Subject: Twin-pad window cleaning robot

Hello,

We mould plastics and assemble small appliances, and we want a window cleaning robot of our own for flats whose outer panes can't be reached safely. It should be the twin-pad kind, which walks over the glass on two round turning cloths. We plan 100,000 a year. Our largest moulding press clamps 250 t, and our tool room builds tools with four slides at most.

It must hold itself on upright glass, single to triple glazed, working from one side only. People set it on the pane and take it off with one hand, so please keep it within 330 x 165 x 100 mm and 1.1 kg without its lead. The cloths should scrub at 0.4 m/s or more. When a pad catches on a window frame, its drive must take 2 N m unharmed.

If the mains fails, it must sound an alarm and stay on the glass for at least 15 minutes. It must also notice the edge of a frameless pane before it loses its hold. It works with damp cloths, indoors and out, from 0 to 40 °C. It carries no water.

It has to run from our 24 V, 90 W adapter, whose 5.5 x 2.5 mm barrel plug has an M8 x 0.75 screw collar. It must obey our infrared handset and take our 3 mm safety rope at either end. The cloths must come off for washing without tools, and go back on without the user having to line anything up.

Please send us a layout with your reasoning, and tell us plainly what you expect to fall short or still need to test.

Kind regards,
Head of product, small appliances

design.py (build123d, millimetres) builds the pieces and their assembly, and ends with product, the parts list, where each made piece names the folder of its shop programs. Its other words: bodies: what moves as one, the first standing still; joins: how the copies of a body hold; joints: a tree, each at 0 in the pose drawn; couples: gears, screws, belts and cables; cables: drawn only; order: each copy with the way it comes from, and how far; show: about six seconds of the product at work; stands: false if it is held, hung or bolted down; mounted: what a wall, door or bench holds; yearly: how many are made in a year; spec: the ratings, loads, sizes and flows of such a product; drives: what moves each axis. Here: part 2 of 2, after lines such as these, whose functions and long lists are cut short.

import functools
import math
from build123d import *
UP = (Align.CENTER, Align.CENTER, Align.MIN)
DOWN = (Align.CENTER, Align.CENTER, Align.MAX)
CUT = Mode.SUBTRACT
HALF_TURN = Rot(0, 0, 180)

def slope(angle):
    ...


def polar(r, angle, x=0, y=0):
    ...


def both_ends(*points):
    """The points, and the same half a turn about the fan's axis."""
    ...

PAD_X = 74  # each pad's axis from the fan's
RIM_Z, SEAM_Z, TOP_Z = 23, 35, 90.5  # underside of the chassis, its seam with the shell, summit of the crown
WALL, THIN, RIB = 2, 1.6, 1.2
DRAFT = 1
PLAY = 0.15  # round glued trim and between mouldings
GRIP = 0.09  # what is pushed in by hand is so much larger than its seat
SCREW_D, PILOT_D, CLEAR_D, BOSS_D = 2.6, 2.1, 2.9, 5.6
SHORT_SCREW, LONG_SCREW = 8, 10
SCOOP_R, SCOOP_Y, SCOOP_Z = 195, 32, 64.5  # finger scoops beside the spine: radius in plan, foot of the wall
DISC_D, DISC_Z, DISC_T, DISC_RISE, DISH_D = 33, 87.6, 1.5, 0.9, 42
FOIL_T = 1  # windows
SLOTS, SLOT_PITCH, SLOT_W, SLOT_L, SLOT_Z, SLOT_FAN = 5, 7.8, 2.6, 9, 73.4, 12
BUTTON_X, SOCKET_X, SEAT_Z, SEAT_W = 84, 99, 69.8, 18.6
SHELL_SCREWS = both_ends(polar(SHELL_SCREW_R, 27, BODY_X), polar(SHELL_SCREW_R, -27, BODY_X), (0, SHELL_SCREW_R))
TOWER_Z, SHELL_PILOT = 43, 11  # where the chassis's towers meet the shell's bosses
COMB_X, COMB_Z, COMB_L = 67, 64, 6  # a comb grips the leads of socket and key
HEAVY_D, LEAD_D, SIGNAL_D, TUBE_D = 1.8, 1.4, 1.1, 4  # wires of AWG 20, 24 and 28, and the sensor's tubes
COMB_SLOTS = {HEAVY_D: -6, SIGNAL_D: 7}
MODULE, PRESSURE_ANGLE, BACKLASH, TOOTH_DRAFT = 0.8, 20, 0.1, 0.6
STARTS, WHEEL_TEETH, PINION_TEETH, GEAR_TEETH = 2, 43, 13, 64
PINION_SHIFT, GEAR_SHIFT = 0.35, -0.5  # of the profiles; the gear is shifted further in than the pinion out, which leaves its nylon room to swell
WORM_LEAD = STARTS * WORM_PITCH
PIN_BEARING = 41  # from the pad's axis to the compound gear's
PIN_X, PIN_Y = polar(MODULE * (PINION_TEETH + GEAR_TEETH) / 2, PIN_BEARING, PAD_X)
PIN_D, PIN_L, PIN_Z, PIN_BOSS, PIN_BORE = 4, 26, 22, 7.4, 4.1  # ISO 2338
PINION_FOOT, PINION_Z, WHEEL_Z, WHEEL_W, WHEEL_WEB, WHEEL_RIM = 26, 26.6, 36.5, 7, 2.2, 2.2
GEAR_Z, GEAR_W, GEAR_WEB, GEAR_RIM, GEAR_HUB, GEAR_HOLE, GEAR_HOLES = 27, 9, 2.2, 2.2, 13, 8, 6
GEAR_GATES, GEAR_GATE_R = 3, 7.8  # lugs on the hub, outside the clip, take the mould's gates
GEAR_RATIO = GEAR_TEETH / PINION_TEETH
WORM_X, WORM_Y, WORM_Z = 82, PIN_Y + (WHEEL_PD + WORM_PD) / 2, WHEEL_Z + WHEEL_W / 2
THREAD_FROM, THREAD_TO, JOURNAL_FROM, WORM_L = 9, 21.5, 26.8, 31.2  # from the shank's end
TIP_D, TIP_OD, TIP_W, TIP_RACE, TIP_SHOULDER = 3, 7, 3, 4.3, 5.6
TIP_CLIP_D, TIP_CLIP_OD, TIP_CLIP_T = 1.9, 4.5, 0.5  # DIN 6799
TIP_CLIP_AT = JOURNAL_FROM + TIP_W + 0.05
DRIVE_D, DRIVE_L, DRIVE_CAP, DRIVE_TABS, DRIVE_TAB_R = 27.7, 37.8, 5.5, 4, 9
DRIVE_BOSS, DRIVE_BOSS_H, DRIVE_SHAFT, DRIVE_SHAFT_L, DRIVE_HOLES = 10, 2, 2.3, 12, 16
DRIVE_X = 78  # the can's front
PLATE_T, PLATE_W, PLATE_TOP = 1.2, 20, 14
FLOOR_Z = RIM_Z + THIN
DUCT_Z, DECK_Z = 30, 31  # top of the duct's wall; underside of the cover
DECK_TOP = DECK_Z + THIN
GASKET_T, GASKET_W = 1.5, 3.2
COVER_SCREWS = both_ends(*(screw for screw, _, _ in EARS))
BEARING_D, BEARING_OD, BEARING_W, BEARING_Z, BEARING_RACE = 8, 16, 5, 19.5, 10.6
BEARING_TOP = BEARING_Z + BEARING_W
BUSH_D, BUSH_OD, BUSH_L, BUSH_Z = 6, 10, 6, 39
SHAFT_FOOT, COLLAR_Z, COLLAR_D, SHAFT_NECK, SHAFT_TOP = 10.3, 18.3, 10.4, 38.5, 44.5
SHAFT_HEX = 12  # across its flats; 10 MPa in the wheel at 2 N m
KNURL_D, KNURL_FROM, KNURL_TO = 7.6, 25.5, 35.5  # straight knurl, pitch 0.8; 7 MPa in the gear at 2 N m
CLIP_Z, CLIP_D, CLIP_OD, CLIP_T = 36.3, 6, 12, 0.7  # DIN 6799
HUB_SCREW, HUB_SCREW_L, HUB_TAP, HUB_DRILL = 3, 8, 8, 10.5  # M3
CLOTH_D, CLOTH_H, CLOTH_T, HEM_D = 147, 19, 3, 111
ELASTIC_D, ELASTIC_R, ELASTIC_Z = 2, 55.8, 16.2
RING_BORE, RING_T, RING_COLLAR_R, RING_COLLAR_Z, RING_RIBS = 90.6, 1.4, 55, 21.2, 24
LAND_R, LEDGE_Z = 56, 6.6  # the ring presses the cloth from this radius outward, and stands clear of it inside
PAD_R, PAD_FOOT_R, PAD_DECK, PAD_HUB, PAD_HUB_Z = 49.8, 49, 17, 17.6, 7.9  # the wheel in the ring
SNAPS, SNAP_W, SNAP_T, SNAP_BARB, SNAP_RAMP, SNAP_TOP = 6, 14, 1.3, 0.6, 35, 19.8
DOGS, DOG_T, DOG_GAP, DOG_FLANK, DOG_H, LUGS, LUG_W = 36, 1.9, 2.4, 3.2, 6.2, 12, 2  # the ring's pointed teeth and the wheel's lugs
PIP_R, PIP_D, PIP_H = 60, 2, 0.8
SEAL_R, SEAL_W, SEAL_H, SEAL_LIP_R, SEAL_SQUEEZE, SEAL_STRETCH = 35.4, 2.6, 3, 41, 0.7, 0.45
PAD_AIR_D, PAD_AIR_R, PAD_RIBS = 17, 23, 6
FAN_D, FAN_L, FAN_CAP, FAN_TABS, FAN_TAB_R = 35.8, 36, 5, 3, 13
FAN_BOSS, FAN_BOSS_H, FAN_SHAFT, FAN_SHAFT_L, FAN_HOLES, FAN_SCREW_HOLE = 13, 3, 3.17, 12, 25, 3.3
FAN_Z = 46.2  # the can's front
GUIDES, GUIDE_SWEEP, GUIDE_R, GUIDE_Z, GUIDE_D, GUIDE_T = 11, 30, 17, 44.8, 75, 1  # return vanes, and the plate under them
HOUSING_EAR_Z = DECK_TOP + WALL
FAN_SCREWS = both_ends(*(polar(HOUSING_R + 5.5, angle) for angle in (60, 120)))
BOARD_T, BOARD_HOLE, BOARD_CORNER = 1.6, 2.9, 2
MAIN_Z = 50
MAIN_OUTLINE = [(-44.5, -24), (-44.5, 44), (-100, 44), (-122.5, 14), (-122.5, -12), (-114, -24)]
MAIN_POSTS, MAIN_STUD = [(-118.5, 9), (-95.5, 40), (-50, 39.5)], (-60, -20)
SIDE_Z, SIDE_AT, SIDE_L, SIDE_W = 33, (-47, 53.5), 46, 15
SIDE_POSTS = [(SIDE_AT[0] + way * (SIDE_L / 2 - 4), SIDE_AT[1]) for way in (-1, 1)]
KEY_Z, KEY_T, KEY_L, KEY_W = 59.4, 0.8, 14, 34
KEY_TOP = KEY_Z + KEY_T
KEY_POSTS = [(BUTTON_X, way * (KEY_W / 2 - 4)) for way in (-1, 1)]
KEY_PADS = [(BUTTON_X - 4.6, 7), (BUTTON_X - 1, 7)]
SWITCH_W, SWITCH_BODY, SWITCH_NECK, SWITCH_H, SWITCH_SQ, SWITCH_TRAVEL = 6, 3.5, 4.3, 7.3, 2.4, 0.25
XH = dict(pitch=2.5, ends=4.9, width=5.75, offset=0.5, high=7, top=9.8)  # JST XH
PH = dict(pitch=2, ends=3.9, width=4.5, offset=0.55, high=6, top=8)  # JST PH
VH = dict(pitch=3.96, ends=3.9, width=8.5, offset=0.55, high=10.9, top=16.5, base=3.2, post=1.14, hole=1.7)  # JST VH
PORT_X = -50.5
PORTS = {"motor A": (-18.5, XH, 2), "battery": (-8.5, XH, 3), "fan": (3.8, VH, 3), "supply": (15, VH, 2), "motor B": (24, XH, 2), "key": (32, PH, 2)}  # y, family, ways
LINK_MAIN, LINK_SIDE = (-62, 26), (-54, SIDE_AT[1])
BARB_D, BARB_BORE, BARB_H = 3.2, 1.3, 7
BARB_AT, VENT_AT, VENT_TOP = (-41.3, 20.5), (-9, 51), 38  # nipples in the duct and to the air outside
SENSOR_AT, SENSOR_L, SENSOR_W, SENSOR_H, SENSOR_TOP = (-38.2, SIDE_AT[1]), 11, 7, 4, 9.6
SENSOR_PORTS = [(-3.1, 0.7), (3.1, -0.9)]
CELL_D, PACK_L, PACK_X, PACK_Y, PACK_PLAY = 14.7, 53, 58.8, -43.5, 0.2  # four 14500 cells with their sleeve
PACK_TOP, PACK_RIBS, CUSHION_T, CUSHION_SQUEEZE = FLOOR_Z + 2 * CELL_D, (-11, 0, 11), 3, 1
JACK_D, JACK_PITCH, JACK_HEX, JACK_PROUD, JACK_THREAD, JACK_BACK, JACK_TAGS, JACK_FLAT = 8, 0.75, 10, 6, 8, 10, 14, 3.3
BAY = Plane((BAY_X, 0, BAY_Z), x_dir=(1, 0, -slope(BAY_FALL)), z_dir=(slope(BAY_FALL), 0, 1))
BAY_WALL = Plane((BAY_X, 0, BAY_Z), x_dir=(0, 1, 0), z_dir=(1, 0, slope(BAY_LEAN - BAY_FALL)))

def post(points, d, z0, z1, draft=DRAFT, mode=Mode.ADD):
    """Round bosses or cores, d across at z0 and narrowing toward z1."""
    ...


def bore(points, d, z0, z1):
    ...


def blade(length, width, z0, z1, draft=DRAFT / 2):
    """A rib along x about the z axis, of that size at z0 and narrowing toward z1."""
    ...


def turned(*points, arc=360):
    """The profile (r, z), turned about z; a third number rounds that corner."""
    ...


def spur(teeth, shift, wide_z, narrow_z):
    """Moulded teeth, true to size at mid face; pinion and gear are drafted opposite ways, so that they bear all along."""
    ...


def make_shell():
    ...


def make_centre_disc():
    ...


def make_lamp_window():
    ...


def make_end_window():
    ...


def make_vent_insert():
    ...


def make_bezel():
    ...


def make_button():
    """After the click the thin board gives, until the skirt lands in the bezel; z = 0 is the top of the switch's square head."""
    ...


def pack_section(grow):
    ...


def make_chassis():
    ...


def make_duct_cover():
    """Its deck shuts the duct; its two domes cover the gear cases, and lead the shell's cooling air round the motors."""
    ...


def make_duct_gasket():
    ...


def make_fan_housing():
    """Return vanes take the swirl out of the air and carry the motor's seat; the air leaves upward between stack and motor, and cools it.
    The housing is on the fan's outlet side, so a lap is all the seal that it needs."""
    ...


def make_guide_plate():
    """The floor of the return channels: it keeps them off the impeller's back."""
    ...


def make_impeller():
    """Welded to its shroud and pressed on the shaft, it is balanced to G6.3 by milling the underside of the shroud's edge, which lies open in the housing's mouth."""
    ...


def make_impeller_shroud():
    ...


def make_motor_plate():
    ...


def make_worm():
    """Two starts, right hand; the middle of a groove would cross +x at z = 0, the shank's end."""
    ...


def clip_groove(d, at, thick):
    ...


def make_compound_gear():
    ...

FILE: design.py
def make_output_gear():
    rim, middle = GEAR_TEETH * MODULE / 2 - (1.25 - GEAR_SHIFT) * MODULE - GEAR_RIM, GEAR_Z + GEAR_W / 2
    with BuildPart() as gear:
        add(spur(GEAR_TEETH, GEAR_SHIFT, GEAR_Z, GEAR_Z + GEAR_W))
        for way in (-1, 1):
            web, face = middle + way * GEAR_WEB / 2, middle + way * GEAR_W / 2
            add(turned((GEAR_HUB / 2 + 0.2, web), (rim - 0.2, web), (rim, face), (GEAR_HUB / 2, face)), mode=CUT)
        bore([polar((rim + GEAR_HUB / 2) / 2 + 1, 360 * k / GEAR_HOLES) for k in range(GEAR_HOLES)], GEAR_HOLE, GEAR_Z, CLIP_Z)
        post([(0, 0)], BEARING_RACE, BEARING_TOP, GEAR_Z, -6)
        post([(0, 0)], CLIP_OD, GEAR_Z + GEAR_W, CLIP_Z - 0.1)
        with PolarLocations(GEAR_GATE_R - 1, GEAR_GATES):
            add(blade(4, THIN, CLIP_Z - 0.1, middle, -DRAFT))
        bore([(0, 0)], KNURL_D - GRIP, BEARING_TOP, CLIP_Z)
        post([(0, 0)], BEARING_D + 0.4, BEARING_TOP, KNURL_FROM, 25, CUT)
    return gear.part


SHAFT_PROFILE = [(COLLAR_D / 2, COLLAR_Z), (COLLAR_D / 2, BEARING_Z), (BEARING_D / 2, BEARING_Z), (BEARING_D / 2, BEARING_TOP), (KNURL_D / 2, BEARING_TOP + 0.6),
                 (KNURL_D / 2, SHAFT_NECK - 0.4), (KNURL_D / 2 - 0.4, SHAFT_NECK), (BUSH_D / 2 - 0.02, SHAFT_NECK),
                 (BUSH_D / 2 - 0.02, SHAFT_TOP - 0.5), (BUSH_D / 2 - 0.52, SHAFT_TOP)]
HEX_CHAMFER = [(SHAFT_HEX / 2 - 0.5, SHAFT_FOOT), (SHAFT_HEX / 2 + 1.5, SHAFT_FOOT + 1.2)]


def make_output_shaft():
    """The wheel sits on the hexagon of the bar; the gear is pressed on a straight knurl."""
    with BuildPart() as shaft:
        with BuildSketch(Plane.XY.offset(SHAFT_FOOT)):
            RegularPolygon(SHAFT_HEX / 2, 6, major_radius=False)
        extrude(amount=COLLAR_Z - SHAFT_FOOT)
        add(turned(*HEX_CHAMFER, (HEX_CHAMFER[1][0], SHAFT_FOOT)), mode=CUT)
        add(turned((0, COLLAR_Z), *SHAFT_PROFILE, (0, SHAFT_TOP)))
        add(clip_groove(CLIP_D, CLIP_Z, CLIP_T), mode=CUT)
        bore([(0, 0)], HUB_SCREW, SHAFT_FOOT, SHAFT_FOOT + HUB_TAP)
        bore([(0, 0)], HUB_SCREW - 0.5, SHAFT_FOOT, SHAFT_FOOT + HUB_DRILL)
    return shaft.part


# ======== Pads
def radial_prism(r0, r1, *half):
    """A tooth on +x from r0 to r1; half: (half width, z) from its root to its point."""
    with BuildPart() as tooth:
        with BuildSketch(Plane.YZ.offset(r0)):
            with BuildLine():
                Polyline(*half, *[(-y, z) for y, z in half[::-1]], close=True)
            make_face()
        extrude(amount=r1 - r0, dir=(1, 0, 0))
    return tooth.part


def make_pad_wheel():
    """Its tapered skirt stands on the ring's ledge, so that the suction shuts that joint; pointed lugs inside it turn the ring."""
    under, inside = PAD_DECK - 1.5, PAD_FOOT_R - RIB
    with BuildPart() as lug:
        add(radial_prism(RING_BORE / 2 - 0.4, inside + 0.4, (LUG_W / 2 + 0.1, under), (LUG_W / 2, LEDGE_Z + 1.4), (0.2, LEDGE_Z + 0.4)))
        post([(0, 0)], RING_BORE - 0.2, LEDGE_Z, under, mode=CUT)
    with BuildPart() as wheel:
        add(turned((0, under), (inside - 0.15, under, 0.6), (inside, LEDGE_Z), (PAD_FOOT_R, LEDGE_Z), (PAD_R, PAD_DECK), (0, PAD_DECK)))
        for r in (SEAL_R - RIB + SEAL_STRETCH, SEAL_R + SEAL_STRETCH + SEAL_W + PLAY):  # the seal's groove
            add(turned((r, PAD_DECK), (r + RIB, PAD_DECK), (r + RIB, PAD_DECK + SEAL_H - 0.8), (r, PAD_DECK + SEAL_H - 0.8)))
        post([(0, 0)], PAD_HUB, under, PAD_HUB_Z)
        post([(0, 0)], PAD_HUB, PAD_DECK, COLLAR_Z)
        with PolarLocations((PAD_R + PAD_HUB / 2) / 2 - 2, PAD_RIBS, 30):
            add(blade(PAD_R - PAD_HUB / 2 - 2, RIB, under, PAD_HUB_Z + 0.6))
        with PolarLocations(0, LUGS):
            add(lug.part)
        bore([polar(PAD_AIR_R, 360 * k / PAD_RIBS) for k in range(PAD_RIBS)], PAD_AIR_D, under, PAD_DECK)
        with BuildSketch(Plane.XY.offset(SHAFT_FOOT)):
            RegularPolygon(SHAFT_HEX / 2 + 0.03, 6, major_radius=False)
        extrude(amount=COLLAR_Z - SHAFT_FOOT, taper=-DRAFT / 2, mode=CUT)
        bore([(0, 0)], HUB_SCREW + 0.3, PAD_HUB_Z, SHAFT_FOOT)
    return wheel.part


def make_rotary_seal():
    """The lip points outward: the air outside presses it on the chassis, where it runs in silicone grease."""
    foot, tip = PAD_DECK + SEAL_H, RIM_Z + SEAL_SQUEEZE
    with BuildPart() as seal:
        add(turned((SEAL_R, PAD_DECK), (SEAL_R + SEAL_W, PAD_DECK), (SEAL_R + SEAL_W, foot), (SEAL_LIP_R, tip - 0.4), (SEAL_LIP_R, tip),
                   (SEAL_LIP_R - 0.9, tip), (SEAL_R + SEAL_W - 1.2, foot), (SEAL_R, foot)))
    return seal.part


def cloth_form(inset):
    """The pad as a solid with a full round edge."""
    r = CLOTH_H / 2 - inset
    with BuildPart() as form:
        with BuildSketch(Plane.XZ):
            with BuildLine():
                knee = (CLOTH_D - CLOTH_H) / 2
                edge = ThreePointArc((knee, inset), (knee + r, CLOTH_H / 2), (knee, CLOTH_H - inset))
                Polyline(edge @ 1, (0, CLOTH_H - inset), (0, inset), edge @ 0)
            make_face()
        revolve()
    return form.part


def ring_step(rise):
    """What lies under the ring's raised ledge, or with a rise, under a skin so deep in it."""
    top = LEDGE_Z - RING_T + rise
    return turned((0, 0), (LAND_R + 0.6 * rise, 0), (LAND_R + 0.6 * rise, CLOTH_T + rise), (LAND_R - 1.6 + 0.45 * rise, top), (0, top))


def make_cloth_ring():
    """It goes on at any angle: the guides centre it, and the teeth's gables turn it to the nearest gap."""
    r, rise, collar, dog_r = PAD_R + 0.2, SNAP_BARB / slope(SNAP_RAMP), RING_COLLAR_R - THIN, RING_BORE / 2
    with BuildPart() as ribs:
        with PolarLocations((RING_COLLAR_R + CLOTH_D / 2) / 2 - 0.6, RING_RIBS):
            add(blade(CLOTH_D / 2 - RING_COLLAR_R, RIB + 0.3, CLOTH_T + 1, ELASTIC_Z - ELASTIC_D / 2 - 0.1, 0.6))
        add(cloth_form(CLOTH_T + 0.3), mode=Mode.INTERSECT)
    with BuildPart() as arm:  # its barb lies on the wheel's edge with a ramp that lets go
        add(turned((r - 0.1, LEDGE_Z), (r, PAD_DECK - 0.2 / slope(SNAP_RAMP)), (PAD_R - SNAP_BARB, PAD_DECK + rise), (PAD_R - SNAP_BARB, PAD_DECK + rise + 0.3),
                   (r + SNAP_T - 0.4, SNAP_TOP), (r + SNAP_T, SNAP_TOP), (r + SNAP_T + 0.25, LEDGE_Z)))
        add(Pos(r, 0) * blade(10, SNAP_W, LEDGE_Z, RING_COLLAR_Z, DRAFT), mode=Mode.INTERSECT)
    with BuildPart() as guide:  # close to the wheel only at its foot, so that a ring pulled by one edge can't wedge
        add(turned((PAD_FOOT_R + 0.35, LEDGE_Z), (PAD_R + 0.9, PAD_DECK), (PAD_R + 1.2, SNAP_TOP), (PAD_R + 2.5, RING_COLLAR_Z), (collar + 0.5, RING_COLLAR_Z), (collar + 0.5, LEDGE_Z)))
        add(Pos(r, 0) * blade(12, THIN, LEDGE_Z, RING_COLLAR_Z, 0.6), mode=Mode.INTERSECT)
    with BuildPart() as dog:
        half = (math.pi * (RING_BORE + DOG_T) / DOGS - DOG_GAP) / 2
        add(radial_prism(dog_r - 1, dog_r + DOG_T + 1, (half, LEDGE_Z), (half - 0.3, LEDGE_Z + DOG_FLANK), (0.25, LEDGE_Z + DOG_H)))
        add(turned((dog_r, LEDGE_Z), (dog_r + DOG_T, LEDGE_Z), (dog_r + DOG_T - 0.05, LEDGE_Z + DOG_FLANK), (dog_r + DOG_T - 0.6, LEDGE_Z + DOG_H), (dog_r + 0.1, LEDGE_Z + DOG_H)),
            mode=Mode.INTERSECT)
    with BuildPart() as ring:
        add(cloth_form(CLOTH_T))
        add(cloth_form(CLOTH_T + RING_T), mode=CUT)
        split(bisect_by=Plane.XY.offset(CLOTH_H / 2), keep=Keep.BOTTOM)
        add(ring_step(RING_T) & cloth_form(CLOTH_T))
        add(turned((collar, LEDGE_Z), (RING_COLLAR_R, LEDGE_Z), (RING_COLLAR_R - 0.15, RING_COLLAR_Z, 0.3), (collar + 0.22, RING_COLLAR_Z)))
        add(ribs.part)
        add(ring_step(0), mode=CUT)
        bore([(0, 0)], RING_BORE, CLOTH_T, LEDGE_Z)
        with PolarLocations(0, SNAPS):
            add(arm.part)
        for angle in (14, 30, 46):
            with PolarLocations(0, SNAPS, angle):
                add(guide.part)
        with PolarLocations(0, DOGS, 180 / DOGS):
            add(dog.part)
        # pips bite into the cloth's backing and turn it
        post([polar(PIP_R, 360 * k / RING_RIBS) for k in range(RING_RIBS)], PIP_D, CLOTH_T, CLOTH_T - PIP_H, 35)
    return ring.part


def cloth_room(top):
    """What the cloth is drawn over: the ring's form, and a neck that its hem rolls up against."""
    back = CLOTH_H - CLOTH_T
    with BuildPart() as room:
        add(cloth_form(CLOTH_T))
        add(turned((0, CLOTH_H / 2), (HEM_D / 2 + 7, CLOTH_H / 2), (HEM_D / 2 + 7, back), (HEM_D / 2, back, CLOTH_T + 0.2), (HEM_D / 2, top), (0, top)))
    return room.part


def make_cloth():
    # A microfibre bonnet that lets air through; its pile and its gathered hem are one even thickness
    with BuildPart() as cloth:
        add(cloth_form(0))
        add(cloth_room(2 * CLOTH_H), mode=CUT)
    return cloth.part


def make_hem_elastic():
    """Sewn to the cloth's edge, it draws the hem in behind the ring."""
    with BuildPart() as elastic:
        Torus(ELASTIC_R, ELASTIC_D / 2)
    return elastic.part


# ======== Boards and cushion
def board(outline, holes, thickness=BOARD_T):
    with BuildPart() as blank:
        with BuildSketch() as plan:
            with BuildLine():
                Polyline(*outline, close=True)
            make_face()
            fillet(plan.vertices(), BOARD_CORNER)
            with Locations(*holes):
                Circle(BOARD_HOLE / 2, mode=CUT)
        extrude(amount=thickness, dir=(0, 0, 1))
    return blank.part


def corners(x, y, length, width):
    return [(x + i * length / 2, y + j * width / 2) for i, j in ((-1, -1), (1, -1), (1, 1), (-1, 1))]


SIDE_OUTLINE, KEY_OUTLINE = corners(*SIDE_AT, SIDE_L, SIDE_W), corners(BUTTON_X, 0, KEY_L, KEY_W)


def make_main_board():
    with BuildPart() as main:
        add(board(MAIN_OUTLINE, [*MAIN_POSTS, MAIN_STUD]))
        bore([(PORT_X, y + s * (ways - 1) * VH["pitch"] / 2) for y, family, ways in PORTS.values() if family is VH for s in (-1, 1)], VH["hole"], 0, BOARD_T)
    return main.part


def make_side_board():
    return board(SIDE_OUTLINE, SIDE_POSTS)


def make_switch_board():
    return board(KEY_OUTLINE, KEY_POSTS, KEY_T)


def make_battery_cushion():
    with BuildPart() as cushion:
        with BuildSketch():
            RectangleRounded(PACK_L - 20, CELL_D - 1, 2)
        extrude(amount=CUSHION_T)
    return cushion.part


# ======== Bought parts, without their insides and solder legs
def can_motor(d, length, cap, boss, boss_h, shaft, holes, thread, tab_r, tabs):
    """The can's front lies on z = 0, its screws along y, its terminals along x."""
    with BuildPart() as motor:
        Cylinder(d / 2, length - cap, align=DOWN)
        fillet(motor.faces().sort_by(Axis.Z)[-1].edges(), 0.9)
        post([(0, 0)], d - 1, cap - length, -length, 0)
        post([(0, 0)], boss, 0, boss_h, 0)
        post([(0, 0)], boss, -length, -length - 2.5, 10)
        bore([(0, 0)], shaft + 0.04, -boss_h - 1, boss_h)
        bore(both_ends((0, holes / 2)), thread, -3.5, 0)
        with BuildSketch(Plane.XY.offset(-length)), PolarLocations(0.27 * d, 4, 45):  # cooling slots
            SlotOverall(0.25 * d, 0.06 * d, rotation=90)
        extrude(amount=2, mode=CUT)
        with Locations((tab_r, 0, -length), (-tab_r, 0, -length)):
            Box(0.4, 2.8, tabs, align=DOWN)
    return motor.part


def motor_shaft(d, length, boss_h):
    with BuildPart() as shaft:
        post([(0, 0)], d, -boss_h - 0.9, length, 0)
        chamfer(shaft.edges().group_by(Axis.Z)[-1], 0.2)
    return shaft.part


def make_drive_motor():
    return can_motor(DRIVE_D, DRIVE_L, DRIVE_CAP, DRIVE_BOSS, DRIVE_BOSS_H, DRIVE_SHAFT, DRIVE_HOLES, 2.5, DRIVE_TAB_R, DRIVE_TABS)


def make_drive_motor_shaft():
    return motor_shaft(DRIVE_SHAFT, DRIVE_SHAFT_L, DRIVE_BOSS_H)


def make_fan_motor():
    return can_motor(FAN_D, FAN_L, FAN_CAP, FAN_BOSS, FAN_BOSS_H, FAN_SHAFT, FAN_HOLES, 3, FAN_TAB_R, FAN_TABS)


def make_fan_motor_shaft():
    return motor_shaft(FAN_SHAFT, FAN_SHAFT_L, FAN_BOSS_H)


def sleeve(inside, outside, length, edge):
    with BuildPart() as ring:
        Cylinder(outside / 2, length, align=UP)
        Cylinder(inside / 2, length, align=UP, mode=CUT)
        if edge:
            chamfer(ring.edges().filter_by(GeomType.CIRCLE), edge)
    return ring.part


def make_bearing_inner():
    return sleeve(BEARING_D, BEARING_RACE, BEARING_W, 0.1)


def make_bearing_outer():
    return sleeve(BEARING_RACE + 0.1, BEARING_OD, BEARING_W, 0.3)


def make_tip_bearing_inner():
    return sleeve(TIP_D, TIP_RACE, TIP_W, 0.1)


def make_tip_bearing_outer():
    return sleeve(TIP_RACE + 0.1, TIP_OD, TIP_W, 0.15)


def make_bush():
    return sleeve(BUSH_D, BUSH_OD, BUSH_L, 0.3)


def make_gear_pin():
    with BuildPart() as pin:
        Cylinder(PIN_D / 2, PIN_L, align=UP)
        chamfer(pin.edges().filter_by(GeomType.CIRCLE), 0.4)
    return pin.part


def e_clip(d, outside, thick):
    with BuildPart() as clip:
        add(sleeve(d, outside, thick, 0))
        with BuildSketch():
            Polygon((0, -0.43 * d), (outside, -0.53 * d), (outside, 0.53 * d), (0, 0.43 * d), align=None)
        extrude(amount=thick, mode=CUT)
    return clip.part


def make_clip():
    return e_clip(CLIP_D, CLIP_OD, CLIP_T)


def make_tip_clip():
    return e_clip(TIP_CLIP_D, TIP_CLIP_OD, TIP_CLIP_T)


def pan_screw(d, length, head_d, head_h, point):
    with BuildPart() as screw:
        add(turned((0, -length), (0.1 * d if point > d / 2 else 0.38 * d, -length), (d / 2, point - length), (d / 2, 0), (head_d / 2, 0),
                   (head_d / 2, head_h, 0.5 * head_h), (0, head_h)))
        with PolarLocations(0, 2, 0, 180):  # cross recess
            add(blade(d, 0.22 * d, head_h, 0.35 * head_h, 8), mode=CUT)
    return screw.part


def make_short_screw():
    return pan_screw(SCREW_D, SHORT_SCREW, 4.9, 2.1, 2.1)


def make_long_screw():
    return pan_screw(SCREW_D, LONG_SCREW, 4.9, 2.1, 2.1)


def make_plate_screw():
    return pan_screw(2.5, 4, 5, 2.1, 0.3)


def make_fan_screw():
    return pan_screw(3, 5, 5.6, 2.4, 0.35)


def make_hub_screw():
    return pan_screw(HUB_SCREW, HUB_SCREW_L, 5.6, 2.4, 0.35)


def make_dc_socket():
    """For a 5.5 x 2.5 barrel plug, whose collar screws on its nose; its hexagon stands on z = 0."""
    with BuildPart() as socket:
        with BuildSketch():
            RegularPolygon(JACK_HEX / 2, 6, major_radius=False)
        extrude(amount=2)
        post([(0, 0)], JACK_D, -JACK_THREAD, JACK_PROUD, 0)
        with Locations((JACK_FLAT + 1, 0)):
            Box(2, JACK_D, JACK_THREAD, align=DOWN, mode=CUT)
        post([(0, 0)], JACK_D - 1.5, -JACK_THREAD, -JACK_BACK, 0)
        bore([(0, 0)], 5.7, JACK_PROUD - 9.5, JACK_PROUD)
        post([(0, 0)], 2.45, JACK_PROUD - 9.5, JACK_PROUD - 1.5, 0)
        with Locations((0, 2, -JACK_BACK), (0, -2, -JACK_BACK)):
            Box(2, 0.4, JACK_TAGS - JACK_BACK, align=DOWN)
    return socket.part


def make_socket_nut():
    with BuildPart() as nut:
        with BuildSketch():
            RegularPolygon(JACK_HEX / 2, 6, major_radius=False)
            Circle(JACK_D / 2, mode=CUT)
        extrude(amount=2)
    return nut.part


def make_switch():
    with BuildPart() as switch:
        Box(SWITCH_W, SWITCH_W, SWITCH_BODY, align=UP)
        bore([(0, 0)], 3.7, SWITCH_BODY - 1.3, SWITCH_BODY)
    return switch.part


def make_switch_plunger():
    with BuildPart() as plunger:
        post([(0, 0)], 3.5, SWITCH_BODY - 0.8, SWITCH_NECK, 0)
        with Locations((0, 0, SWITCH_NECK)):
            Box(SWITCH_SQ, SWITCH_SQ, SWITCH_H - SWITCH_NECK, align=UP)
    return plunger.part


def plug_body(family, ways, less=0):
    """A JST XH or PH housing with its two keys, from the socket's floor up; the pins lie along x."""
    length, width, top = (ways - 1) * family["pitch"] + family["ends"] - 1.7, family["width"], family["top"]
    with BuildPart() as plug:
        with Locations((0, -family["offset"], 2)):
            Box(length - less, width - 1.6 - less, top - 2, align=UP)
        with Locations((0, width / 2 - family["offset"] - 0.5, 3)), GridLocations(length - 1.8, 0, 2, 1):
            Box(1, 1.2, top - 3, align=UP)
    return plug.part


def shrouded_socket(family, ways):
    with BuildPart() as socket:
        with Locations((0, -family["offset"])):
            Box((ways - 1) * family["pitch"] + family["ends"], family["width"], family["high"], align=UP)
        add(plug_body(family, ways, GRIP), mode=CUT)
    return socket.part


def shrouded_plug(family, ways):
    with BuildPart() as plug:
        add(plug_body(family, ways))
        with Locations((0, -family["offset"], family["top"])):
            Box((ways - 1) * family["pitch"] + family["ends"] - 0.1, family["width"] - 1.6, 0.8, align=DOWN)
    return plug.part


def vh_socket(ways):
    """A JST VH header: a base, the two outer posts, and the wall that keys and locks the plug."""
    span = (ways - 1) * VH["pitch"]
    with BuildPart() as socket:
        with Locations((0, -VH["offset"])):
            Box(span + VH["ends"], VH["width"], VH["base"], align=UP)
        with Locations((0, VH["width"] / 2 - VH["offset"] - 0.6)):
            Box(span + 1.5, 1.2, VH["high"] - 1.5, align=UP)
        with GridLocations(span, 0, 2, 1):
            Box(VH["post"], VH["post"], VH["high"], align=UP)
    return socket.part


def vh_plug(ways):
    span = (ways - 1) * VH["pitch"]
    with BuildPart() as plug:
        with Locations((0, -VH["offset"] - 0.65, VH["base"])):
            Box(span + VH["ends"], VH["width"] - 1.3, VH["top"] - VH["base"], align=UP)
        with GridLocations(span, 0, 2, 1):
            Box(VH["post"] - GRIP, VH["post"] - GRIP, VH["high"] + 0.5, align=UP, mode=CUT)
    return plug.part


def make_socket_2():
    return shrouded_socket(XH, 2)


def make_socket_3():
    return shrouded_socket(XH, 3)


def make_socket_4():
    return shrouded_socket(XH, 4)


def make_key_socket():
    return shrouded_socket(PH, 2)


def make_supply_socket():
    return vh_socket(2)


def make_fan_socket():
    return vh_socket(3)


def make_plug_2():
    return shrouded_plug(XH, 2)


def make_plug_3():
    return shrouded_plug(XH, 3)


def make_plug_4():
    return shrouded_plug(XH, 4)


def make_key_plug():
    return shrouded_plug(PH, 2)


def make_supply_plug():
    return vh_plug(2)


def make_fan_plug():
    return vh_plug(3)


def make_pressure_sensor():
    with BuildPart() as sensor:
        Box(SENSOR_L, SENSOR_W, SENSOR_H, align=UP)
        post(SENSOR_PORTS, 3.1, SENSOR_H, SENSOR_TOP, 0)
        bore(SENSOR_PORTS, 0.9, SENSOR_H, SENSOR_TOP)
    return sensor.part


def make_battery():
    with BuildPart() as pack:
        with BuildSketch(Plane.YZ):
            add(pack_section(0))
        extrude(amount=PACK_L / 2, both=True)
        fillet(pack.faces().filter_by(Axis.X).edges(), 1.5)
    return pack.part


# ======== Places
ENDS = [HALF_TURN, Pos()]  # drive A at the lamp end, drive B at the socket end
COMPOUND_TURN = 90  # a tooth of the wheel points at the worm
PAD_TURN = (PIN_BEARING + 180 / GEAR_TEETH + (PIN_BEARING + 180 - COMPOUND_TURN) / GEAR_RATIO) % (360 / GEAR_TEETH)
WORM_TURN = 180 - 360 * (PIN_X - WORM_X) / WORM_LEAD
PADS = [end * Pos(PAD_X, 0) * Rot(0, 0, PAD_TURN) for end in ENDS]
AXLES = [end * Pos(PAD_X, 0) for end in ENDS]
MOTORS = [end * Plane((DRIVE_X, WORM_Y, WORM_Z), x_dir=(0, 1, 0), z_dir=(1, 0, 0)).location for end in ENDS]
FAN = Plane((0, 0, FAN_Z), x_dir=(0, 1, 0), z_dir=(0, 0, -1)).location
FLIP = Rot(180, 0, 0)
MAIN_TOP, SIDE_TOP = MAIN_Z + BOARD_T, SIDE_Z + BOARD_T
WORMS = [at * Pos(0, 0, WORM_X - DRIVE_X) * Rot(0, 0, WORM_TURN) for at in MOTORS]
ON_BOARD = {name: Pos(PORT_X, y, MAIN_TOP) * Rot(0, 0, 90) for name, (y, _, _) in PORTS.items()}
PORTS_2 = [ON_BOARD["motor A"], ON_BOARD["motor B"]]
PORTS_4 = [Pos(*LINK_MAIN, MAIN_TOP), Pos(*LINK_SIDE, SIDE_TOP)]

if __name__ == "__main__":
    vent_insert, end_window, motor_plate, worm = make_vent_insert(), make_end_window(), make_motor_plate(), make_worm()
    idler, output_gear, output_shaft = make_compound_gear(), make_output_gear(), make_output_shaft()
    pad_wheel, rotary_seal, cloth_ring, cloth = make_pad_wheel(), make_rotary_seal(), make_cloth_ring(), make_cloth()
    drive_motor, drive_motor_shaft, bearing_inner, bearing_outer = make_drive_motor(), make_drive_motor_shaft(), make_bearing_inner(), make_bearing_outer()
    bush, gear_pin, clip, hem_elastic = make_bush(), make_gear_pin(), make_clip(), make_hem_elastic()
    tip_bearing_inner, tip_bearing_outer, tip_clip = make_tip_bearing_inner(), make_tip_bearing_outer(), make_tip_clip()
    short_screw, long_screw, plate_screw, fan_screw, hub_screw = make_short_screw(), make_long_screw(), make_plate_screw(), make_fan_screw(), make_hub_screw()
    socket_2, socket_4, plug_2, plug_4 = make_socket_2(), make_socket_4(), make_plug_2(), make_plug_4()
    assembly = Compound(children=[
        Pos() * make_chassis(),  # Chassis-1
        Pos() * make_shell(),  # Shell-1
        Pos(0, 0, DISC_Z) * make_centre_disc(),  # Centre disc-1
        HALF_TURN * BAY.offset(-FOIL_T).location * make_lamp_window(),  # Lamp window-1
        *[end * BAY_WALL.offset(-FOIL_T).location * end_window for end in ENDS],  # End window
        *[end * vent_insert for end in ENDS],  # Vent insert
        Pos(BUTTON_X, 0, SEAT_Z) * make_bezel(),  # Bezel-1
        Pos(BUTTON_X, 0, KEY_TOP + SWITCH_H) * make_button(),  # Button-1
        Pos(0, 0, KEY_Z) * make_switch_board(),  # Switch board-1
        Pos(BUTTON_X, 0, KEY_TOP) * make_switch(),  # Switch-1
        Pos(BUTTON_X, 0, KEY_TOP) * make_switch_plunger(),  # Switch plunger-1
        Pos(SOCKET_X, 0, SEAT_Z) * make_dc_socket(),  # DC socket-1
        Pos(SOCKET_X, 0, SEAT_Z - WALL - 2) * make_socket_nut(),  # Socket nut-1
        Pos() * make_duct_cover(),  # Duct cover-1
        Pos(0, 0, DECK_Z - GASKET_T) * make_duct_gasket(),  # Duct gasket-1
        Pos() * make_fan_housing(),  # Fan housing-1
        Pos(0, 0, GUIDE_Z - GUIDE_T) * make_guide_plate(),  # Guide plate-1
        FAN * make_fan_motor(),  # Fan motor-1
        FAN * make_fan_motor_shaft(),  # Fan motor shaft-1
        Pos() * make_impeller(),  # Impeller-1
        Pos() * make_impeller_shroud(),  # Impeller shroud-1
        *[at * drive_motor for at in MOTORS],  # Drive motor
        *[at * drive_motor_shaft for at in MOTORS],  # Drive motor shaft
        *[at * motor_plate for at in MOTORS],  # Motor plate
        *[at * worm for at in WORMS],  # Worm
        *[at * Pos(0, 0, JOURNAL_FROM) * tip_bearing_inner for at in WORMS],  # Worm bearing inner ring
        *[at * Pos(0, 0, JOURNAL_FROM) * tip_bearing_outer for at in WORMS],  # Worm bearing outer ring
        *[at * Pos(0, 0, WORM_X - DRIVE_X + TIP_CLIP_AT) * tip_clip for at in MOTORS],  # Worm clip
        *[end * Pos(PIN_X, PIN_Y, PIN_Z) * gear_pin for end in ENDS],  # Gear pin
        *[end * Pos(PIN_X, PIN_Y) * Rot(0, 0, COMPOUND_TURN) * idler for end in ENDS],  # Compound gear
        *[at * output_gear for at in PADS],  # Output gear
        *[at * output_shaft for at in PADS],  # Output shaft
        *[at * Pos(0, 0, CLIP_Z) * clip for at in PADS],  # Shaft clip
        *[at * Pos(0, 0, BEARING_Z) * bearing_inner for at in AXLES],  # Bearing inner ring
        *[at * Pos(0, 0, BEARING_Z) * bearing_outer for at in AXLES],  # Bearing outer ring
        *[at * Pos(0, 0, BUSH_Z) * bush for at in AXLES],  # Bush
        *[at * pad_wheel for at in PADS],  # Pad wheel
        *[at * rotary_seal for at in PADS],  # Rotary seal
        *[at * cloth_ring for at in PADS],  # Cloth ring
        *[at * cloth for at in PADS],  # Cloth
        *[at * Pos(0, 0, ELASTIC_Z) * hem_elastic for at in PADS],  # Hem elastic
        Pos(0, 0, MAIN_Z) * make_main_board(),  # Main board-1
        Pos(0, 0, SIDE_Z) * make_side_board(),  # Side board-1
        Pos(*SENSOR_AT, SIDE_TOP) * make_pressure_sensor(),  # Pressure sensor-1
        *[at * socket_2 for at in PORTS_2],  # Two-way socket
        *[at * plug_2 for at in PORTS_2],  # Two-way plug
        *[at * socket_4 for at in PORTS_4],  # Four-way socket
        *[at * plug_4 for at in PORTS_4],  # Four-way plug
        ON_BOARD["battery"] * make_socket_3(),  # Three-way socket-1
        ON_BOARD["battery"] * make_plug_3(),  # Three-way plug-1
        ON_BOARD["key"] * make_key_socket(),  # Key socket-1
        ON_BOARD["key"] * make_key_plug(),  # Key plug-1
        ON_BOARD["supply"] * make_supply_socket(),  # Supply socket-1

        ON_BOARD["supply"] * make_supply_plug(),  # Supply plug-1
        ON_BOARD["fan"] * make_fan_socket(),  # Fan socket-1
        ON_BOARD["fan"] * make_fan_plug(),  # Fan plug-1
        Pos(PACK_X, PACK_Y, FLOOR_Z) * make_battery(),  # Battery-1
        Pos(PACK_X, PACK_Y, PACK_TOP) * make_battery_cushion(),  # Battery cushion-1
        *[Pos(*at, DECK_TOP) * short_screw for at in COVER_SCREWS],  # Cover screw
        *[Pos(*at, HOUSING_EAR_Z) * long_screw for at in FAN_SCREWS],  # Housing screw
        *[Pos(*at, TOWER_Z - WALL) * FLIP * long_screw for at in SHELL_SCREWS],  # Shell screw
        *[Pos(*at, MAIN_TOP) * short_screw for at in (*MAIN_POSTS, MAIN_STUD)],  # Board screw
        *[Pos(*at, SIDE_TOP) * short_screw for at in SIDE_POSTS],  # Board screw
        *[Pos(*at, KEY_Z) * FLIP * short_screw for at in KEY_POSTS],  # Board screw
        *[at * Pos(0, way * DRIVE_HOLES / 2, PLATE_T) * plate_screw for at in MOTORS for way in (-1, 1)],  # Plate screw
        *[FAN * Pos(0, way * FAN_HOLES / 2, FAN_Z - GUIDE_Z + GUIDE_T) * fan_screw for way in (-1, 1)],  # Fan screw
        *[at * Pos(0, 0, PAD_HUB_Z) * FLIP * hub_screw for at in PADS],  # Hub screw
    ])


# ======== Wiring
BEND_R, TUBE_R, COIL_X, COIL_R = 6.5, 13, 54, 15


def cable(d, colour, points, ways):
    return {"d": d, "finish": colour + " plastic", "through": [["body", [round(v, 2) for v in p], [round(v, 3) for v in way]] for p, way in zip(points, ways)]}


def lead(d, colour, *points):
    """A wire through the points; at each it runs parallel to the line between its neighbours."""
    ways = [(Vector(points[min(k + 1, len(points) - 1)]) - Vector(points[max(k - 1, 0)])).normalized() for k in range(len(points))]
    for end, inner in ((0, 1), (-1, -2)):  # the ends run out as arcs
        ways[end] = 2 * ways[end].dot(ways[inner]) * ways[end] - ways[inner]
    return cable(d, colour, points, ways)


def into(port, s):
    """The last of a lead's way, down into a plug on the main board; s is -1 for its first pole and 1 for its last."""
    y, family, ways = PORTS[port]
    y, top = y + s * (ways - 1) * family["pitch"] / 2, MAIN_TOP + family["top"]
    return [*((PORT_X + BEND_R - u, y, top + 0.5 + z) for u, z in (polar(BEND_R, a) for a in (120, 90, 60, 30))), (PORT_X, y, top)]


def combed(d, s):
    """Through the comb in the shell, one lead of the pair over the other."""
    return [(COMB_X + way * COMB_L / 2, COMB_SLOTS[d], COMB_Z + 2 + s * d / 2) for way in (2, 1, -1, -2)]


def coil(d, s, hand, heights):
    """A service loop behind the comb, a point every 45 degrees: with it the shell can lie beside the chassis while it is plugged in."""
    return [(*polar(COIL_R, hand * (90 + 45 * k), COIL_X, COMB_SLOTS[d] - hand * COIL_R), z + s * d / 2) for k, z in enumerate(heights)]


def from_drive(s, turn):
    """Up from terminal s of a drive motor; turn is 1 for drive B, -1 for drive A."""
    x, y = DRIVE_X - DRIVE_L - DRIVE_TABS / 2, WORM_Y + s * DRIVE_TAB_R
    return [(turn * x, turn * y, WORM_Z), (turn * (x - 1.5), turn * (y - 1.5 * (s > 0)), WORM_Z + 7)]


def pair(d, colours, way):
    return [lead(d, colour, *way(s)) for s, colour in zip((-1, 1), colours)]


def tube(nipple, port):
    start, end = Vector(nipple), Vector(SENSOR_AT[0] + port[0], SENSOR_AT[1] + port[1], SIDE_TOP + SENSOR_TOP)
    over, up = Vector(start.X, start.Y, end.Z), Vector(0, 0, 1)
    way = (end - over).normalized()
    turns = [(centre, *polar(1, a)) for centre, angles in ((over + way * TUBE_R, (180, 140, 100)), (end - way * TUBE_R, (80, 40, 0))) for a in angles]
    return cable(TUBE_D, "clear", [start, *(centre + (way * u + up * z) * TUBE_R for centre, u, z in turns)], [up, *(way * z - up * u for _, u, z in turns)])


POWER, WHITE = ("red", "black"), ("white", "white")
TAB_Z, PACK_END = FAN_Z + FAN_L + FAN_TABS / 2, PACK_X - PACK_L / 2
CABLES = [
    *pair(HEAVY_D, POWER, lambda s: [(SOCKET_X, 2 * s, SEAT_Z - JACK_TAGS + 1), (SOCKET_X - 5, 1.2 * s - 3, 59), (SOCKET_X - 9, 0.6 * s - 5.4, 63.3 + 0.8 * s), (BUTTON_X, -6, 65.3 + 0.9 * s),
                                     *combed(HEAVY_D, s), *coil(HEAVY_D, s, -1, (65.5, 64, 61.5, 59, 57, 54.5, 52.5, 52, 52, 53, 55)),
                                     (34, 18, 57 + s), (22, 22.5, 61 + s), (0, 22.5, 64 + s), (-20, 18, 68 + s), (-33, 15 + 1.6 * s, 72), *into("supply", s)]),
    *pair(SIGNAL_D, WHITE, lambda s: [(*KEY_PADS[s > 0], KEY_TOP), (KEY_PADS[s > 0][0] - 1.8, 7, 64 + s / 2), *combed(SIGNAL_D, s),
                                      *coil(SIGNAL_D, s, 1, (66.5, 68, 67, 64.5, 62, 60, 59, 59, 60.5)), (45, 11, 63.5 + s / 2), (36, 21, 65 + s / 2), (22, 27, 63 + s / 2),
                                      (0, 28, 60.5 + s / 2), (-20, 29 + s / 2, 60 + s / 2), (-33, 31 + s, 62), *into("key", s)]),
    *pair(HEAVY_D, POWER, lambda s: [(0, s * FAN_TAB_R, TAB_Z), (-12, s * 12.5, TAB_Z), (-22, 1.5 + s * 9, TAB_Z - 3), (-28.5, 3 + 5.5 * s, 76), (-35, 3.8 + 4.2 * s, 73),
                                     *into("fan", s)]),
    *[lead(d, colour, (PACK_END, PACK_Y + 1.5 * s, 46), (16, PACK_Y + 1.5 * s, 48), (-6, -35 + 1.5 * s, 53.5), (-22, -19 + 2 * s, 60.5), (-32, -10 + 2.4 * s, 63.5), *into("battery", s))
      for s, d, colour in ((-1, LEAD_D, "red"), (0, SIGNAL_D, "white"), (1, LEAD_D, "black"))],
    *pair(LEAD_D, POWER, lambda s: [*from_drive(-s, -1), (-32, -36 + 4.5 * s, 53), (-29.5 - s, -27 + 2 * s, 58), (-33.5, -20.5 + 1.4 * s, 63), *into("motor A", s)]),
    *pair(LEAD_D, POWER, lambda s: [*from_drive(s, 1), (30, 37 + 5 * s, 53), (17, 34 + 2 * s, 55), (0, 32 + s, 55), (-18, 27 + s, 56.5), (-32, 24 + 1.2 * s, 62.5), *into("motor B", s)]),
    *[lead(SIGNAL_D, "white", (LINK_SIDE[0] + k, LINK_SIDE[1], SIDE_TOP + XH["top"]), (LINK_SIDE[0] - 1 + k, 52, 50), (-58 + k, 45, 55.5), (-61 + k, 38.5, 60),
           *[(LINK_MAIN[0] + k, *polar(BEND_R - 1.5, a, LINK_MAIN[1] + BEND_R - 1.5, MAIN_TOP + XH["top"])) for a in (55, 90, 120, 150, 180)])
      for k in (n * XH["pitch"] for n in (-1.5, -0.5, 0.5, 1.5))],
    tube((*BARB_AT, DECK_TOP + BARB_H), SENSOR_PORTS[0]),
    tube((*VENT_AT, VENT_TOP), SENSOR_PORTS[1]),
]


# ======== Product
def copies(name, first, last=None):
    return [f"{name}-{k}" for k in range(first, (last or first) + 1)]


def made(folder, material, finish, **more):
    return {"folder": folder, "material": material, "finish": finish, **more}


def bought(what, material, finish, grams, **more):
    return {"bought": what, "material": material, "finish": finish, "grams": grams, **more}


def tapped(d, pitch, holes):
    return [{"male": False, "d": d, "pitch": pitch, "from": [0, way * holes / 2, 0], "to": [0, way * holes / 2, -3.5]} for way in (-1, 1)]


def put(*names, way=(0, 0, 1), travel=60, **more):
    return {"put": list(names), "from": list(way), "travel": travel, **more}


def fitted(steps):
    """All the copies that these steps of the assembly put in."""
    return [copy for step in steps for copy in (fitted(step["steps"]) if "group" in step else step["put"]) if not copy.startswith("@")]


BELOW = (0, 0, -1)
BLACK, GLOSS_BLACK, SMOKED = "#1b1b1d plastic", "#0b0b0d plastic", "#08080c plastic"
DRIVE_MOTOR = "brushed DC motor RS-385PH with varistor, 24 V 24 W, 11000 rpm, 18 mN m at 1 A, stall 65 mN m at 3.2 A, shaft 2.3 x 12"
FAN_MOTOR = "brushed DC motor RS-525 with varistor, 18 V 52 W, 22000 rpm, 20 mN m at 2.9 A, knurled shaft 3.17"
SWITCH = "tactile switch 6 x 6 x 7.3, square head, 3.4 N"
SIDES = [("A", 1, -1), ("B", 2, 1)]  # name, number of the copies, and the end that it lies at
WALL_NORMAL = BAY_WALL.z_dir
SWING = 12  # one step of the walk, shown within the controller's limit of 11 degrees a second
TURNING = {
    **{f"pad {s}": [f"{name}-{k}" for name in ("Output shaft", "Output gear", "Shaft clip", "Bearing inner ring", "Pad wheel", "Hub screw", "Rotary seal",
                                               "Cloth ring", "Cloth", "Hem elastic")] for s, k, _ in SIDES},
    **{f"gear {s}": [f"Compound gear-{k}"] for s, k, _ in SIDES},
    **{f"worm {s}": [f"{name}-{k}" for name in ("Drive motor shaft", "Worm", "Worm bearing inner ring", "Worm clip")] for s, k, _ in SIDES},
    "fan": ["Fan motor shaft-1", "Impeller-1", "Impeller shroud-1"],
    "button": ["Button-1", "Switch plunger-1"],
}
CHASSIS_PLUGS = [*copies("Two-way plug", 1, 2), "Three-way plug-1", "Fan plug-1", *copies("Four-way plug", 1, 2)]
SHELL_PLUGS = ["Supply plug-1", "Key plug-1"]
MAIN_SOCKETS = [*copies("Two-way socket", 1, 2), "Three-way socket-1", "Fan socket-1", "Four-way socket-1", "Supply socket-1", "Key socket-1"]
ORDER = [
    {"put": ["Chassis-1"]},
    *[put(f"Bearing outer ring-{k}", f"Bearing inner ring-{k}", way=BELOW, travel=15) for k in (1, 2)],
    put(*copies("Gear pin", 1, 2)),
    put(*copies("Output shaft", 1, 2), way=BELOW),
    put(*copies("Output gear", 1, 2)),
    *[put(f"Shaft clip-{k}", way=(*polar(-e, PAD_TURN), 0), travel=10) for _, k, e in SIDES],
    put(*copies("Compound gear", 1, 2)),
    *[step for s, k, e in SIDES for step in (
        {"group": f"drive {s}", "steps": [
            {"put": [f"Drive motor-{k}", f"Drive motor shaft-{k}"]}, put(f"Motor plate-{k}", way=(e, 0, 0)),
            put(*copies("Plate screw", 2 * k - 1, 2 * k), way=(e, 0, 0)), put(f"Worm-{k}", way=(e, 0, 0)),
            put(f"Worm bearing inner ring-{k}", f"Worm bearing outer ring-{k}", way=(e, 0, 0)), put(f"Worm clip-{k}", way=(0, -e, 0), travel=10)]},
        put(f"@drive {s}", way=(0, 0.65 * e, 1), travel=40))],
    {"group": "cover", "steps": [{"put": ["Duct cover-1"]}, put(*copies("Bush", 1, 2), way=BELOW), put("Duct gasket-1", way=BELOW)]},
    put("@cover"),
    put(*copies("Cover screw", 1, 8)),
    {"group": "fan unit", "steps": [
        {"put": ["Fan housing-1"]}, put("Fan motor-1", "Fan motor shaft-1"), put("Guide plate-1", way=BELOW), put(*copies("Fan screw", 1, 2), way=BELOW),
        {"group": "impeller", "steps": [{"put": ["Impeller-1"]}, put("Impeller shroud-1", way=BELOW)]}, put("@impeller", way=BELOW)]},
    put("@fan unit"),
    put(*copies("Housing screw", 1, 4)),
    *[step for s, k, _ in SIDES for step in (
        {"group": f"wheel {s}", "steps": [{"put": [f"Pad wheel-{k}"]}, put(f"Rotary seal-{k}")]}, put(f"@wheel {s}", way=BELOW))],
    put(*copies("Hub screw", 1, 2), way=BELOW),
    {"group": "main", "steps": [{"put": ["Main board-1"]}, put(*MAIN_SOCKETS)]},
    put("@main"),
    {"group": "side", "steps": [{"put": ["Side board-1"]}, put("Four-way socket-2", "Pressure sensor-1")]},
    put("@side"),
    put(*copies("Board screw", 1, 6)),
    put("Battery-1"),
    put("Battery cushion-1"),
    put(*CHASSIS_PLUGS),
    {"group": "top", "steps": [
        {"put": ["Shell-1"]}, put("Centre disc-1", "Lamp window-1", "Bezel-1", "DC socket-1"),
        *[put(f"End window-{k}", way=(e * WALL_NORMAL.X, 0, WALL_NORMAL.Z), travel=20) for _, k, e in SIDES],
        *[put(f"Vent insert-{k}", way=(0, e, 0)) for _, k, e in SIDES],
        put("Socket nut-1", way=BELOW),
        {"group": "key", "steps": [{"put": ["Switch board-1"]}, put("Switch-1", "Switch plunger-1")]},
        put("@key", way=BELOW), put(*copies("Board screw", 7, 8), way=BELOW), put("Button-1")]},
    put(*SHELL_PLUGS),  # while the shell lies beside the chassis
    put("@top", travel=80),
    put(*copies("Shell screw", 1, 6), way=BELOW),
    *[step for s, k, _ in SIDES for step in (
        {"group": f"bonnet {s}", "steps": [{"put": [f"Cloth-{k}"]}, {"put": [f"Hem elastic-{k}"], "in_place": "threaded"}]},
        {"group": f"mop {s}", "steps": [{"put": [f"Cloth ring-{k}"]}, put(f"@bonnet {s}", way=BELOW)]}, put(f"@mop {s}", way=BELOW))],
]

product = {
    "name": "Window cleaning robot",
    "yearly": 100000,
    "pieces": {
        "Chassis": made("chassis", "PC/ABS", BLACK),
        "Shell": made("shell", "ABS", "#f6f5fa plastic"),
        "Centre disc": made("centre_disc", "ABS", GLOSS_BLACK),
        "Lamp window": made("lamp_window", "PC", SMOKED),
        "End window": made("end_window", "PC", SMOKED),
        "Vent insert": made("vent_insert", "ABS", GLOSS_BLACK),
        "Bezel": made("bezel", "ABS", GLOSS_BLACK),
        "Button": made("button", "ABS", BLACK),
        "Duct cover": made("duct_cover", "PC/ABS", BLACK),
        "Duct gasket": made("duct_gasket", "foam", "dark grey foam"),
        "Fan housing": made("fan_housing", "ABS", BLACK),
        "Guide plate": made("guide_plate", "ABS", BLACK),
        "Impeller": made("impeller", "PA6-GF30", "grey plastic"),
        "Impeller shroud": made("impeller_shroud", "PA6-GF30", "grey plastic"),
        "Motor plate": made("motor_plate", "galvanised steel DX51D", "zinc steel"),
        "Worm": made("worm", "brass C360", "brass"),
        "Compound gear": made("compound_gear", "acetal (POM)", "white plastic"),
        "Output gear": made("output_gear", "PA6", "#e8e2cc plastic"),
        "Output shaft": made("output_shaft", "stainless steel 303", "stainless steel",
                             threads=[{"male": False, "d": HUB_SCREW, "pitch": 0.5, "from": [0, 0, SHAFT_FOOT], "to": [0, 0, SHAFT_FOOT + HUB_TAP]}]),
        "Pad wheel": made("pad_wheel", "ABS", BLACK),
        "Rotary seal": made("rotary_seal", "silicone", "light grey rubber"),
        "Cloth ring": made("cloth_ring", "ABS", BLACK),
        "Cloth": made("cloth", "fabric", "#a9abb0 fabric"),
        "Main board": made("main_board", "FR4", "green plastic"),
        "Side board": made("side_board", "FR4", "green plastic"),
        "Switch board": made("switch_board", "FR4", "green plastic"),
        "Battery cushion": made("battery_cushion", "foam", "dark grey foam"),
        "Fan motor": bought(FAN_MOTOR, "steel", "zinc steel", 118, threads=tapped(3, 0.5, FAN_HOLES)),
        "Fan motor shaft": bought(FAN_MOTOR, "steel", "steel", 1),
        "Drive motor": bought(DRIVE_MOTOR, "steel", "zinc steel", 72, threads=tapped(2.5, 0.45, DRIVE_HOLES)),
        "Drive motor shaft": bought(DRIVE_MOTOR, "steel", "steel", 0.7),
        "Bearing inner ring": {"bought": "BEARING 688"},  # with rubber seals
        "Bearing outer ring": {"bought": "BEARING 688"},
        "Worm bearing inner ring": {"bought": "BEARING 683"},
        "Worm bearing outer ring": {"bought": "BEARING 683"},
        "Worm clip": {"bought": "DIN6799 1.9"},
        "Hem elastic": bought("round elastic cord 2 mm, sewn into a loop of 95 mm", "rubber", "light grey rubber", 1.1),
        "Bush": bought("sintered bronze bush 6 x 10 x 6", "sintered bronze SINT-A50, oil-soaked", "bronze, brass-coloured", 2),
        "Gear pin": {"bought": "ISO2338 4x26"},
        "Shaft clip": {"bought": "DIN6799 6"},
        "Battery": bought("lithium-ion battery pack 4S 14500, 14.8 V 750 mAh, with protection board, 5 A fuse and a 10k thermistor on its third lead", "steel", "#1465d2 plastic", 82),
        "DC socket": bought("screw-locking DC barrel socket 5.5 x 2.5, M8 x 0.75 on bush and nose, 24 V 5 A", "brass", "chrome", 4,
                            threads=[{"male": True, "d": JACK_D, "pitch": JACK_PITCH, "from": [0, 0, JACK_PROUD], "to": [0, 0, -JACK_THREAD]}]),
        "Socket nut": bought("thin panel nut M8x0.75, hexagon 10, 2 thick, brass", "brass", "chrome", 0.6,
                             threads=[{"male": False, "d": JACK_D, "pitch": JACK_PITCH, "from": [0, 0, 0], "to": [0, 0, 2]}]),
        "Switch": bought(SWITCH, "pa6", "black plastic", 0.25),
        "Switch plunger": bought(SWITCH, "pom", "grey plastic", 0.04),
        "Pressure sensor": bought("differential pressure sensor XGZP6897D, -5 to 5 kPa, I2C, 3.3 V", "pa6", "black plastic", 0.5),
        "Two-way socket": bought("board connector JST B2B-XH-A, 3 A", "pa6", "white plastic", 0.3),
        "Two-way plug": bought("keyed plug JST XHP-2, 3 A", "pa6", "white plastic", 0.2),
        "Three-way socket": bought("board connector JST B3B-XH-A, 3 A", "pa6", "white plastic", 0.4),
        "Three-way plug": bought("keyed plug JST XHP-3, 3 A", "pa6", "white plastic", 0.3),
        "Key socket": bought("board connector JST B2B-PH-K, 2 A", "pa6", "white plastic", 0.2),
        "Key plug": bought("keyed plug JST PHR-2, 2 A", "pa6", "white plastic", 0.1),
        "Supply socket": bought("board connector JST B2P-VH, 10 A", "pa6", "white plastic", 0.7),
        "Supply plug": bought("keyed plug JST VHR-2N, 10 A", "pa6", "white plastic", 0.8),
        "Fan socket": bought("board connector JST B2P3-VH, 10 A", "pa6", "white plastic", 0.9),
        "Fan plug": bought("keyed plug JST VHR-3N, 10 A", "pa6", "white plastic", 1),
        "Four-way socket": bought("board connector JST B4B-XH-A, 3 A", "pa6", "white plastic", 0.5),
        "Four-way plug": bought("keyed plug JST XHP-4, 3 A", "pa6", "white plastic", 0.35),
        "Cover screw": {"bought": "TAPPING 2.6x8"},
        "Board screw": {"bought": "TAPPING 2.6x8"},
        "Housing screw": {"bought": "TAPPING 2.6x10"},
        "Shell screw": {"bought": "TAPPING 2.6x10"},
        "Plate screw": {"bought": "ISO7045 M2.5x4 with locking patch"},
        "Fan screw": {"bought": "ISO7045 M3x5 with locking patch"},
        "Hub screw": {"bought": "ISO7045 M3x8 with locking patch"},
    },
    "stands": False,
    "mounted": ["Cloth-1"],
    "bodies": {**TURNING, "body": [copy for copy in fitted(ORDER) if not any(copy in body for body in TURNING.values())]},
    "joins": [
        *[[trim, "Shell-1", "glue"] for trim in ("Centre disc-1", "Lamp window-1", *copies("End window", 1, 2), *copies("Vent insert", 1, 2), "Bezel-1")],
        ["Button-1", "Switch plunger-1", "press"],
        ["Switch-1", "Switch board-1", "solder"],
        ["Pressure sensor-1", "Side board-1", "solder"],
        ["Duct gasket-1", "Duct cover-1", "glue"],
        ["Battery cushion-1", "Battery-1", "glue"],
        ["Impeller shroud-1", "Impeller-1", "weld"], ["Impeller-1", "Fan motor shaft-1", "press"],
        *[[f"{a}-{k}", b.format(k), how] for k in (1, 2) for a, b, how in (
            ("Worm", "Drive motor shaft-{}", "press"), ("Gear pin", "Chassis-1", "press"), ("Bearing outer ring", "Chassis-1", "press"),
            ("Bush", "Duct cover-1", "press"), ("Output shaft", "Bearing inner ring-{}", "press"), ("Rotary seal", "Pad wheel-{}", "press"),
            ("Worm", "Worm bearing inner ring-{}", "press"), ("Output gear", "Output shaft-{}", "press"),
            ("Cloth ring", "Pad wheel-{}", "snap"), ("Hem elastic", "Cloth-{}", "sew"), ("Hem elastic", "Cloth ring-{}", "tie"))],
        *[[socket, "Main board-1", "solder"] for socket in MAIN_SOCKETS],
        ["Four-way socket-2", "Side board-1", "solder"],
        # The plugs pull out by hand from their friction locks
        *[[plug, plug.replace("plug", "socket"), "press"] for plug in CHASSIS_PLUGS + SHELL_PLUGS],
    ],
    "joints": [
        {"name": "pad A", "type": "hinge", "on": "pad A", "moves": "body", "at": [-PAD_X, 0, BEARING_TOP], "axis": [0, 0, -1]},
        {"name": "pad B", "type": "hinge", "on": "body", "moves": "pad B", "at": [PAD_X, 0, BEARING_TOP], "axis": [0, 0, 1]},
        *[{"name": f"gear {s}", "type": "hinge", "on": "body", "moves": f"gear {s}", "at": [e * PIN_X, e * PIN_Y, WHEEL_Z], "axis": [0, 0, 1]} for s, _, e in SIDES],
        *[{"name": f"worm {s}", "type": "hinge", "on": "body", "moves": f"worm {s}", "at": [e * DRIVE_X, e * WORM_Y, WORM_Z], "axis": [e, 0, 0]} for s, _, e in SIDES],
        {"name": "fan", "type": "hinge", "on": "body", "moves": "fan", "at": [0, 0, FAN_Z], "axis": [0, 0, 1]},
        {"name": "button", "type": "slide", "on": "body", "moves": "button", "at": [BUTTON_X, 0, KEY_TOP + SWITCH_BODY], "axis": [0, 0, -1], "range": [0, SWITCH_TRAVEL]},
    ],
    "couples": [
        *[{"follows": f"gear {s}", "drive": f"pad {s}", "ratio": -GEAR_RATIO, "between": [f"Compound gear-{k}", f"Output gear-{k}"]} for s, k, _ in SIDES],
        *[{"follows": f"worm {s}", "drive": f"gear {s}", "ratio": WHEEL_TEETH / STARTS, "between": [f"Worm-{k}", f"Compound gear-{k}"]} for s, k, _ in SIDES],
    ],
    "drives": [
        *[{"joint": f"pad {s}", "by": [f"Drive motor-{k}", f"Drive motor shaft-{k}"], "rated": 1.3, "peak": 2, "speed": 480, "brake": False} for s, k, _ in SIDES],
        {"joint": "fan", "by": ["Fan motor-1", "Fan motor shaft-1"], "rated": 0.02, "peak": 0.02, "speed": 120000, "brake": False},
    ],
    # Rails. VIN: 24 V, 3.75 A from the adapter, by the DC socket and its red and black pair to J4, behind the 6.3 A fuse F1 and the shunt that U8 reads.
    #   The fan takes 1.5 A of it, each pad 1 A and the logic 0.02 A; when a pad meets the frame, the controller slows the pads to stay within 3.75 A.
    #   VBAT: 14.8 V, 750 mAh, by three leads to J2, the third from its thermistor; U5 charges it from VIN with 0.28 A to 16.6 V between 0 and 40 C, and then stops.
    #   VM: VIN through the diodes D1 and D9, or VBAT through the switch Q3 and D2. The controller holds Q3 on only at work; switched off, the pack gives 10 uA.
    #   +3V3: 50 mA from VM by the step-down converter U4.
    # Drive motor A: H-bridge U2, J1; drive motor B: H-bridge U3, J6; both on VIN, so the pads stop when the mains fails; 1.5 A limit, current read at the shunts.
    # Fan motor: Q1 with D3 on VM, J3; pulsed at 75% on the adapter, fully on from the battery. It doesn't start on a pack under 15.6 V.
    # Button: white pair to J5; held for 2 s it stops all three drives and lets Q3 go.
    # Pressure sensor: side board, four white leads to J7, one tube to the duct and one to the air outside. Gravity sensor, infrared receiver, sounder and lamps: on the main board.
    "cables": CABLES,
    "order": ORDER,
    "show": [
        {"move": {"button": SWITCH_TRAVEL}, "seconds": 0.3},
        {"move": {"button": 0, "fan": 1440}, "light": True, "seconds": 0.7},
        {"move": {"fan": 4440, "pad A": -SWING, "pad B": -600}, "seconds": 1.25, "steady": True},
        {"move": {"fan": 10440, "pad A": SWING, "pad B": 600}, "seconds": 2.5, "steady": True},
        {"move": {"fan": 13440, "pad A": 0, "pad B": 0}, "seconds": 1.25, "steady": True},
    ],
    "spec": {"size": [295, 148, 90], "grams": 1000, "volts": 24, "watts": 90, "mates": [["DC socket-1", "M8x0.75"]],
             "flows": [{"of": "air", "bar": 0.03, "in": [e * (PAD_X + 30), 3, CLOTH_T + 3], "out": [0, e * SCOOP_Y, SLOT_Z]} for _, _, e in SIDES],
             "loads": [{"joint": f"pad {s}", "newton_metres": 2} for s, _, _ in SIDES]},
}
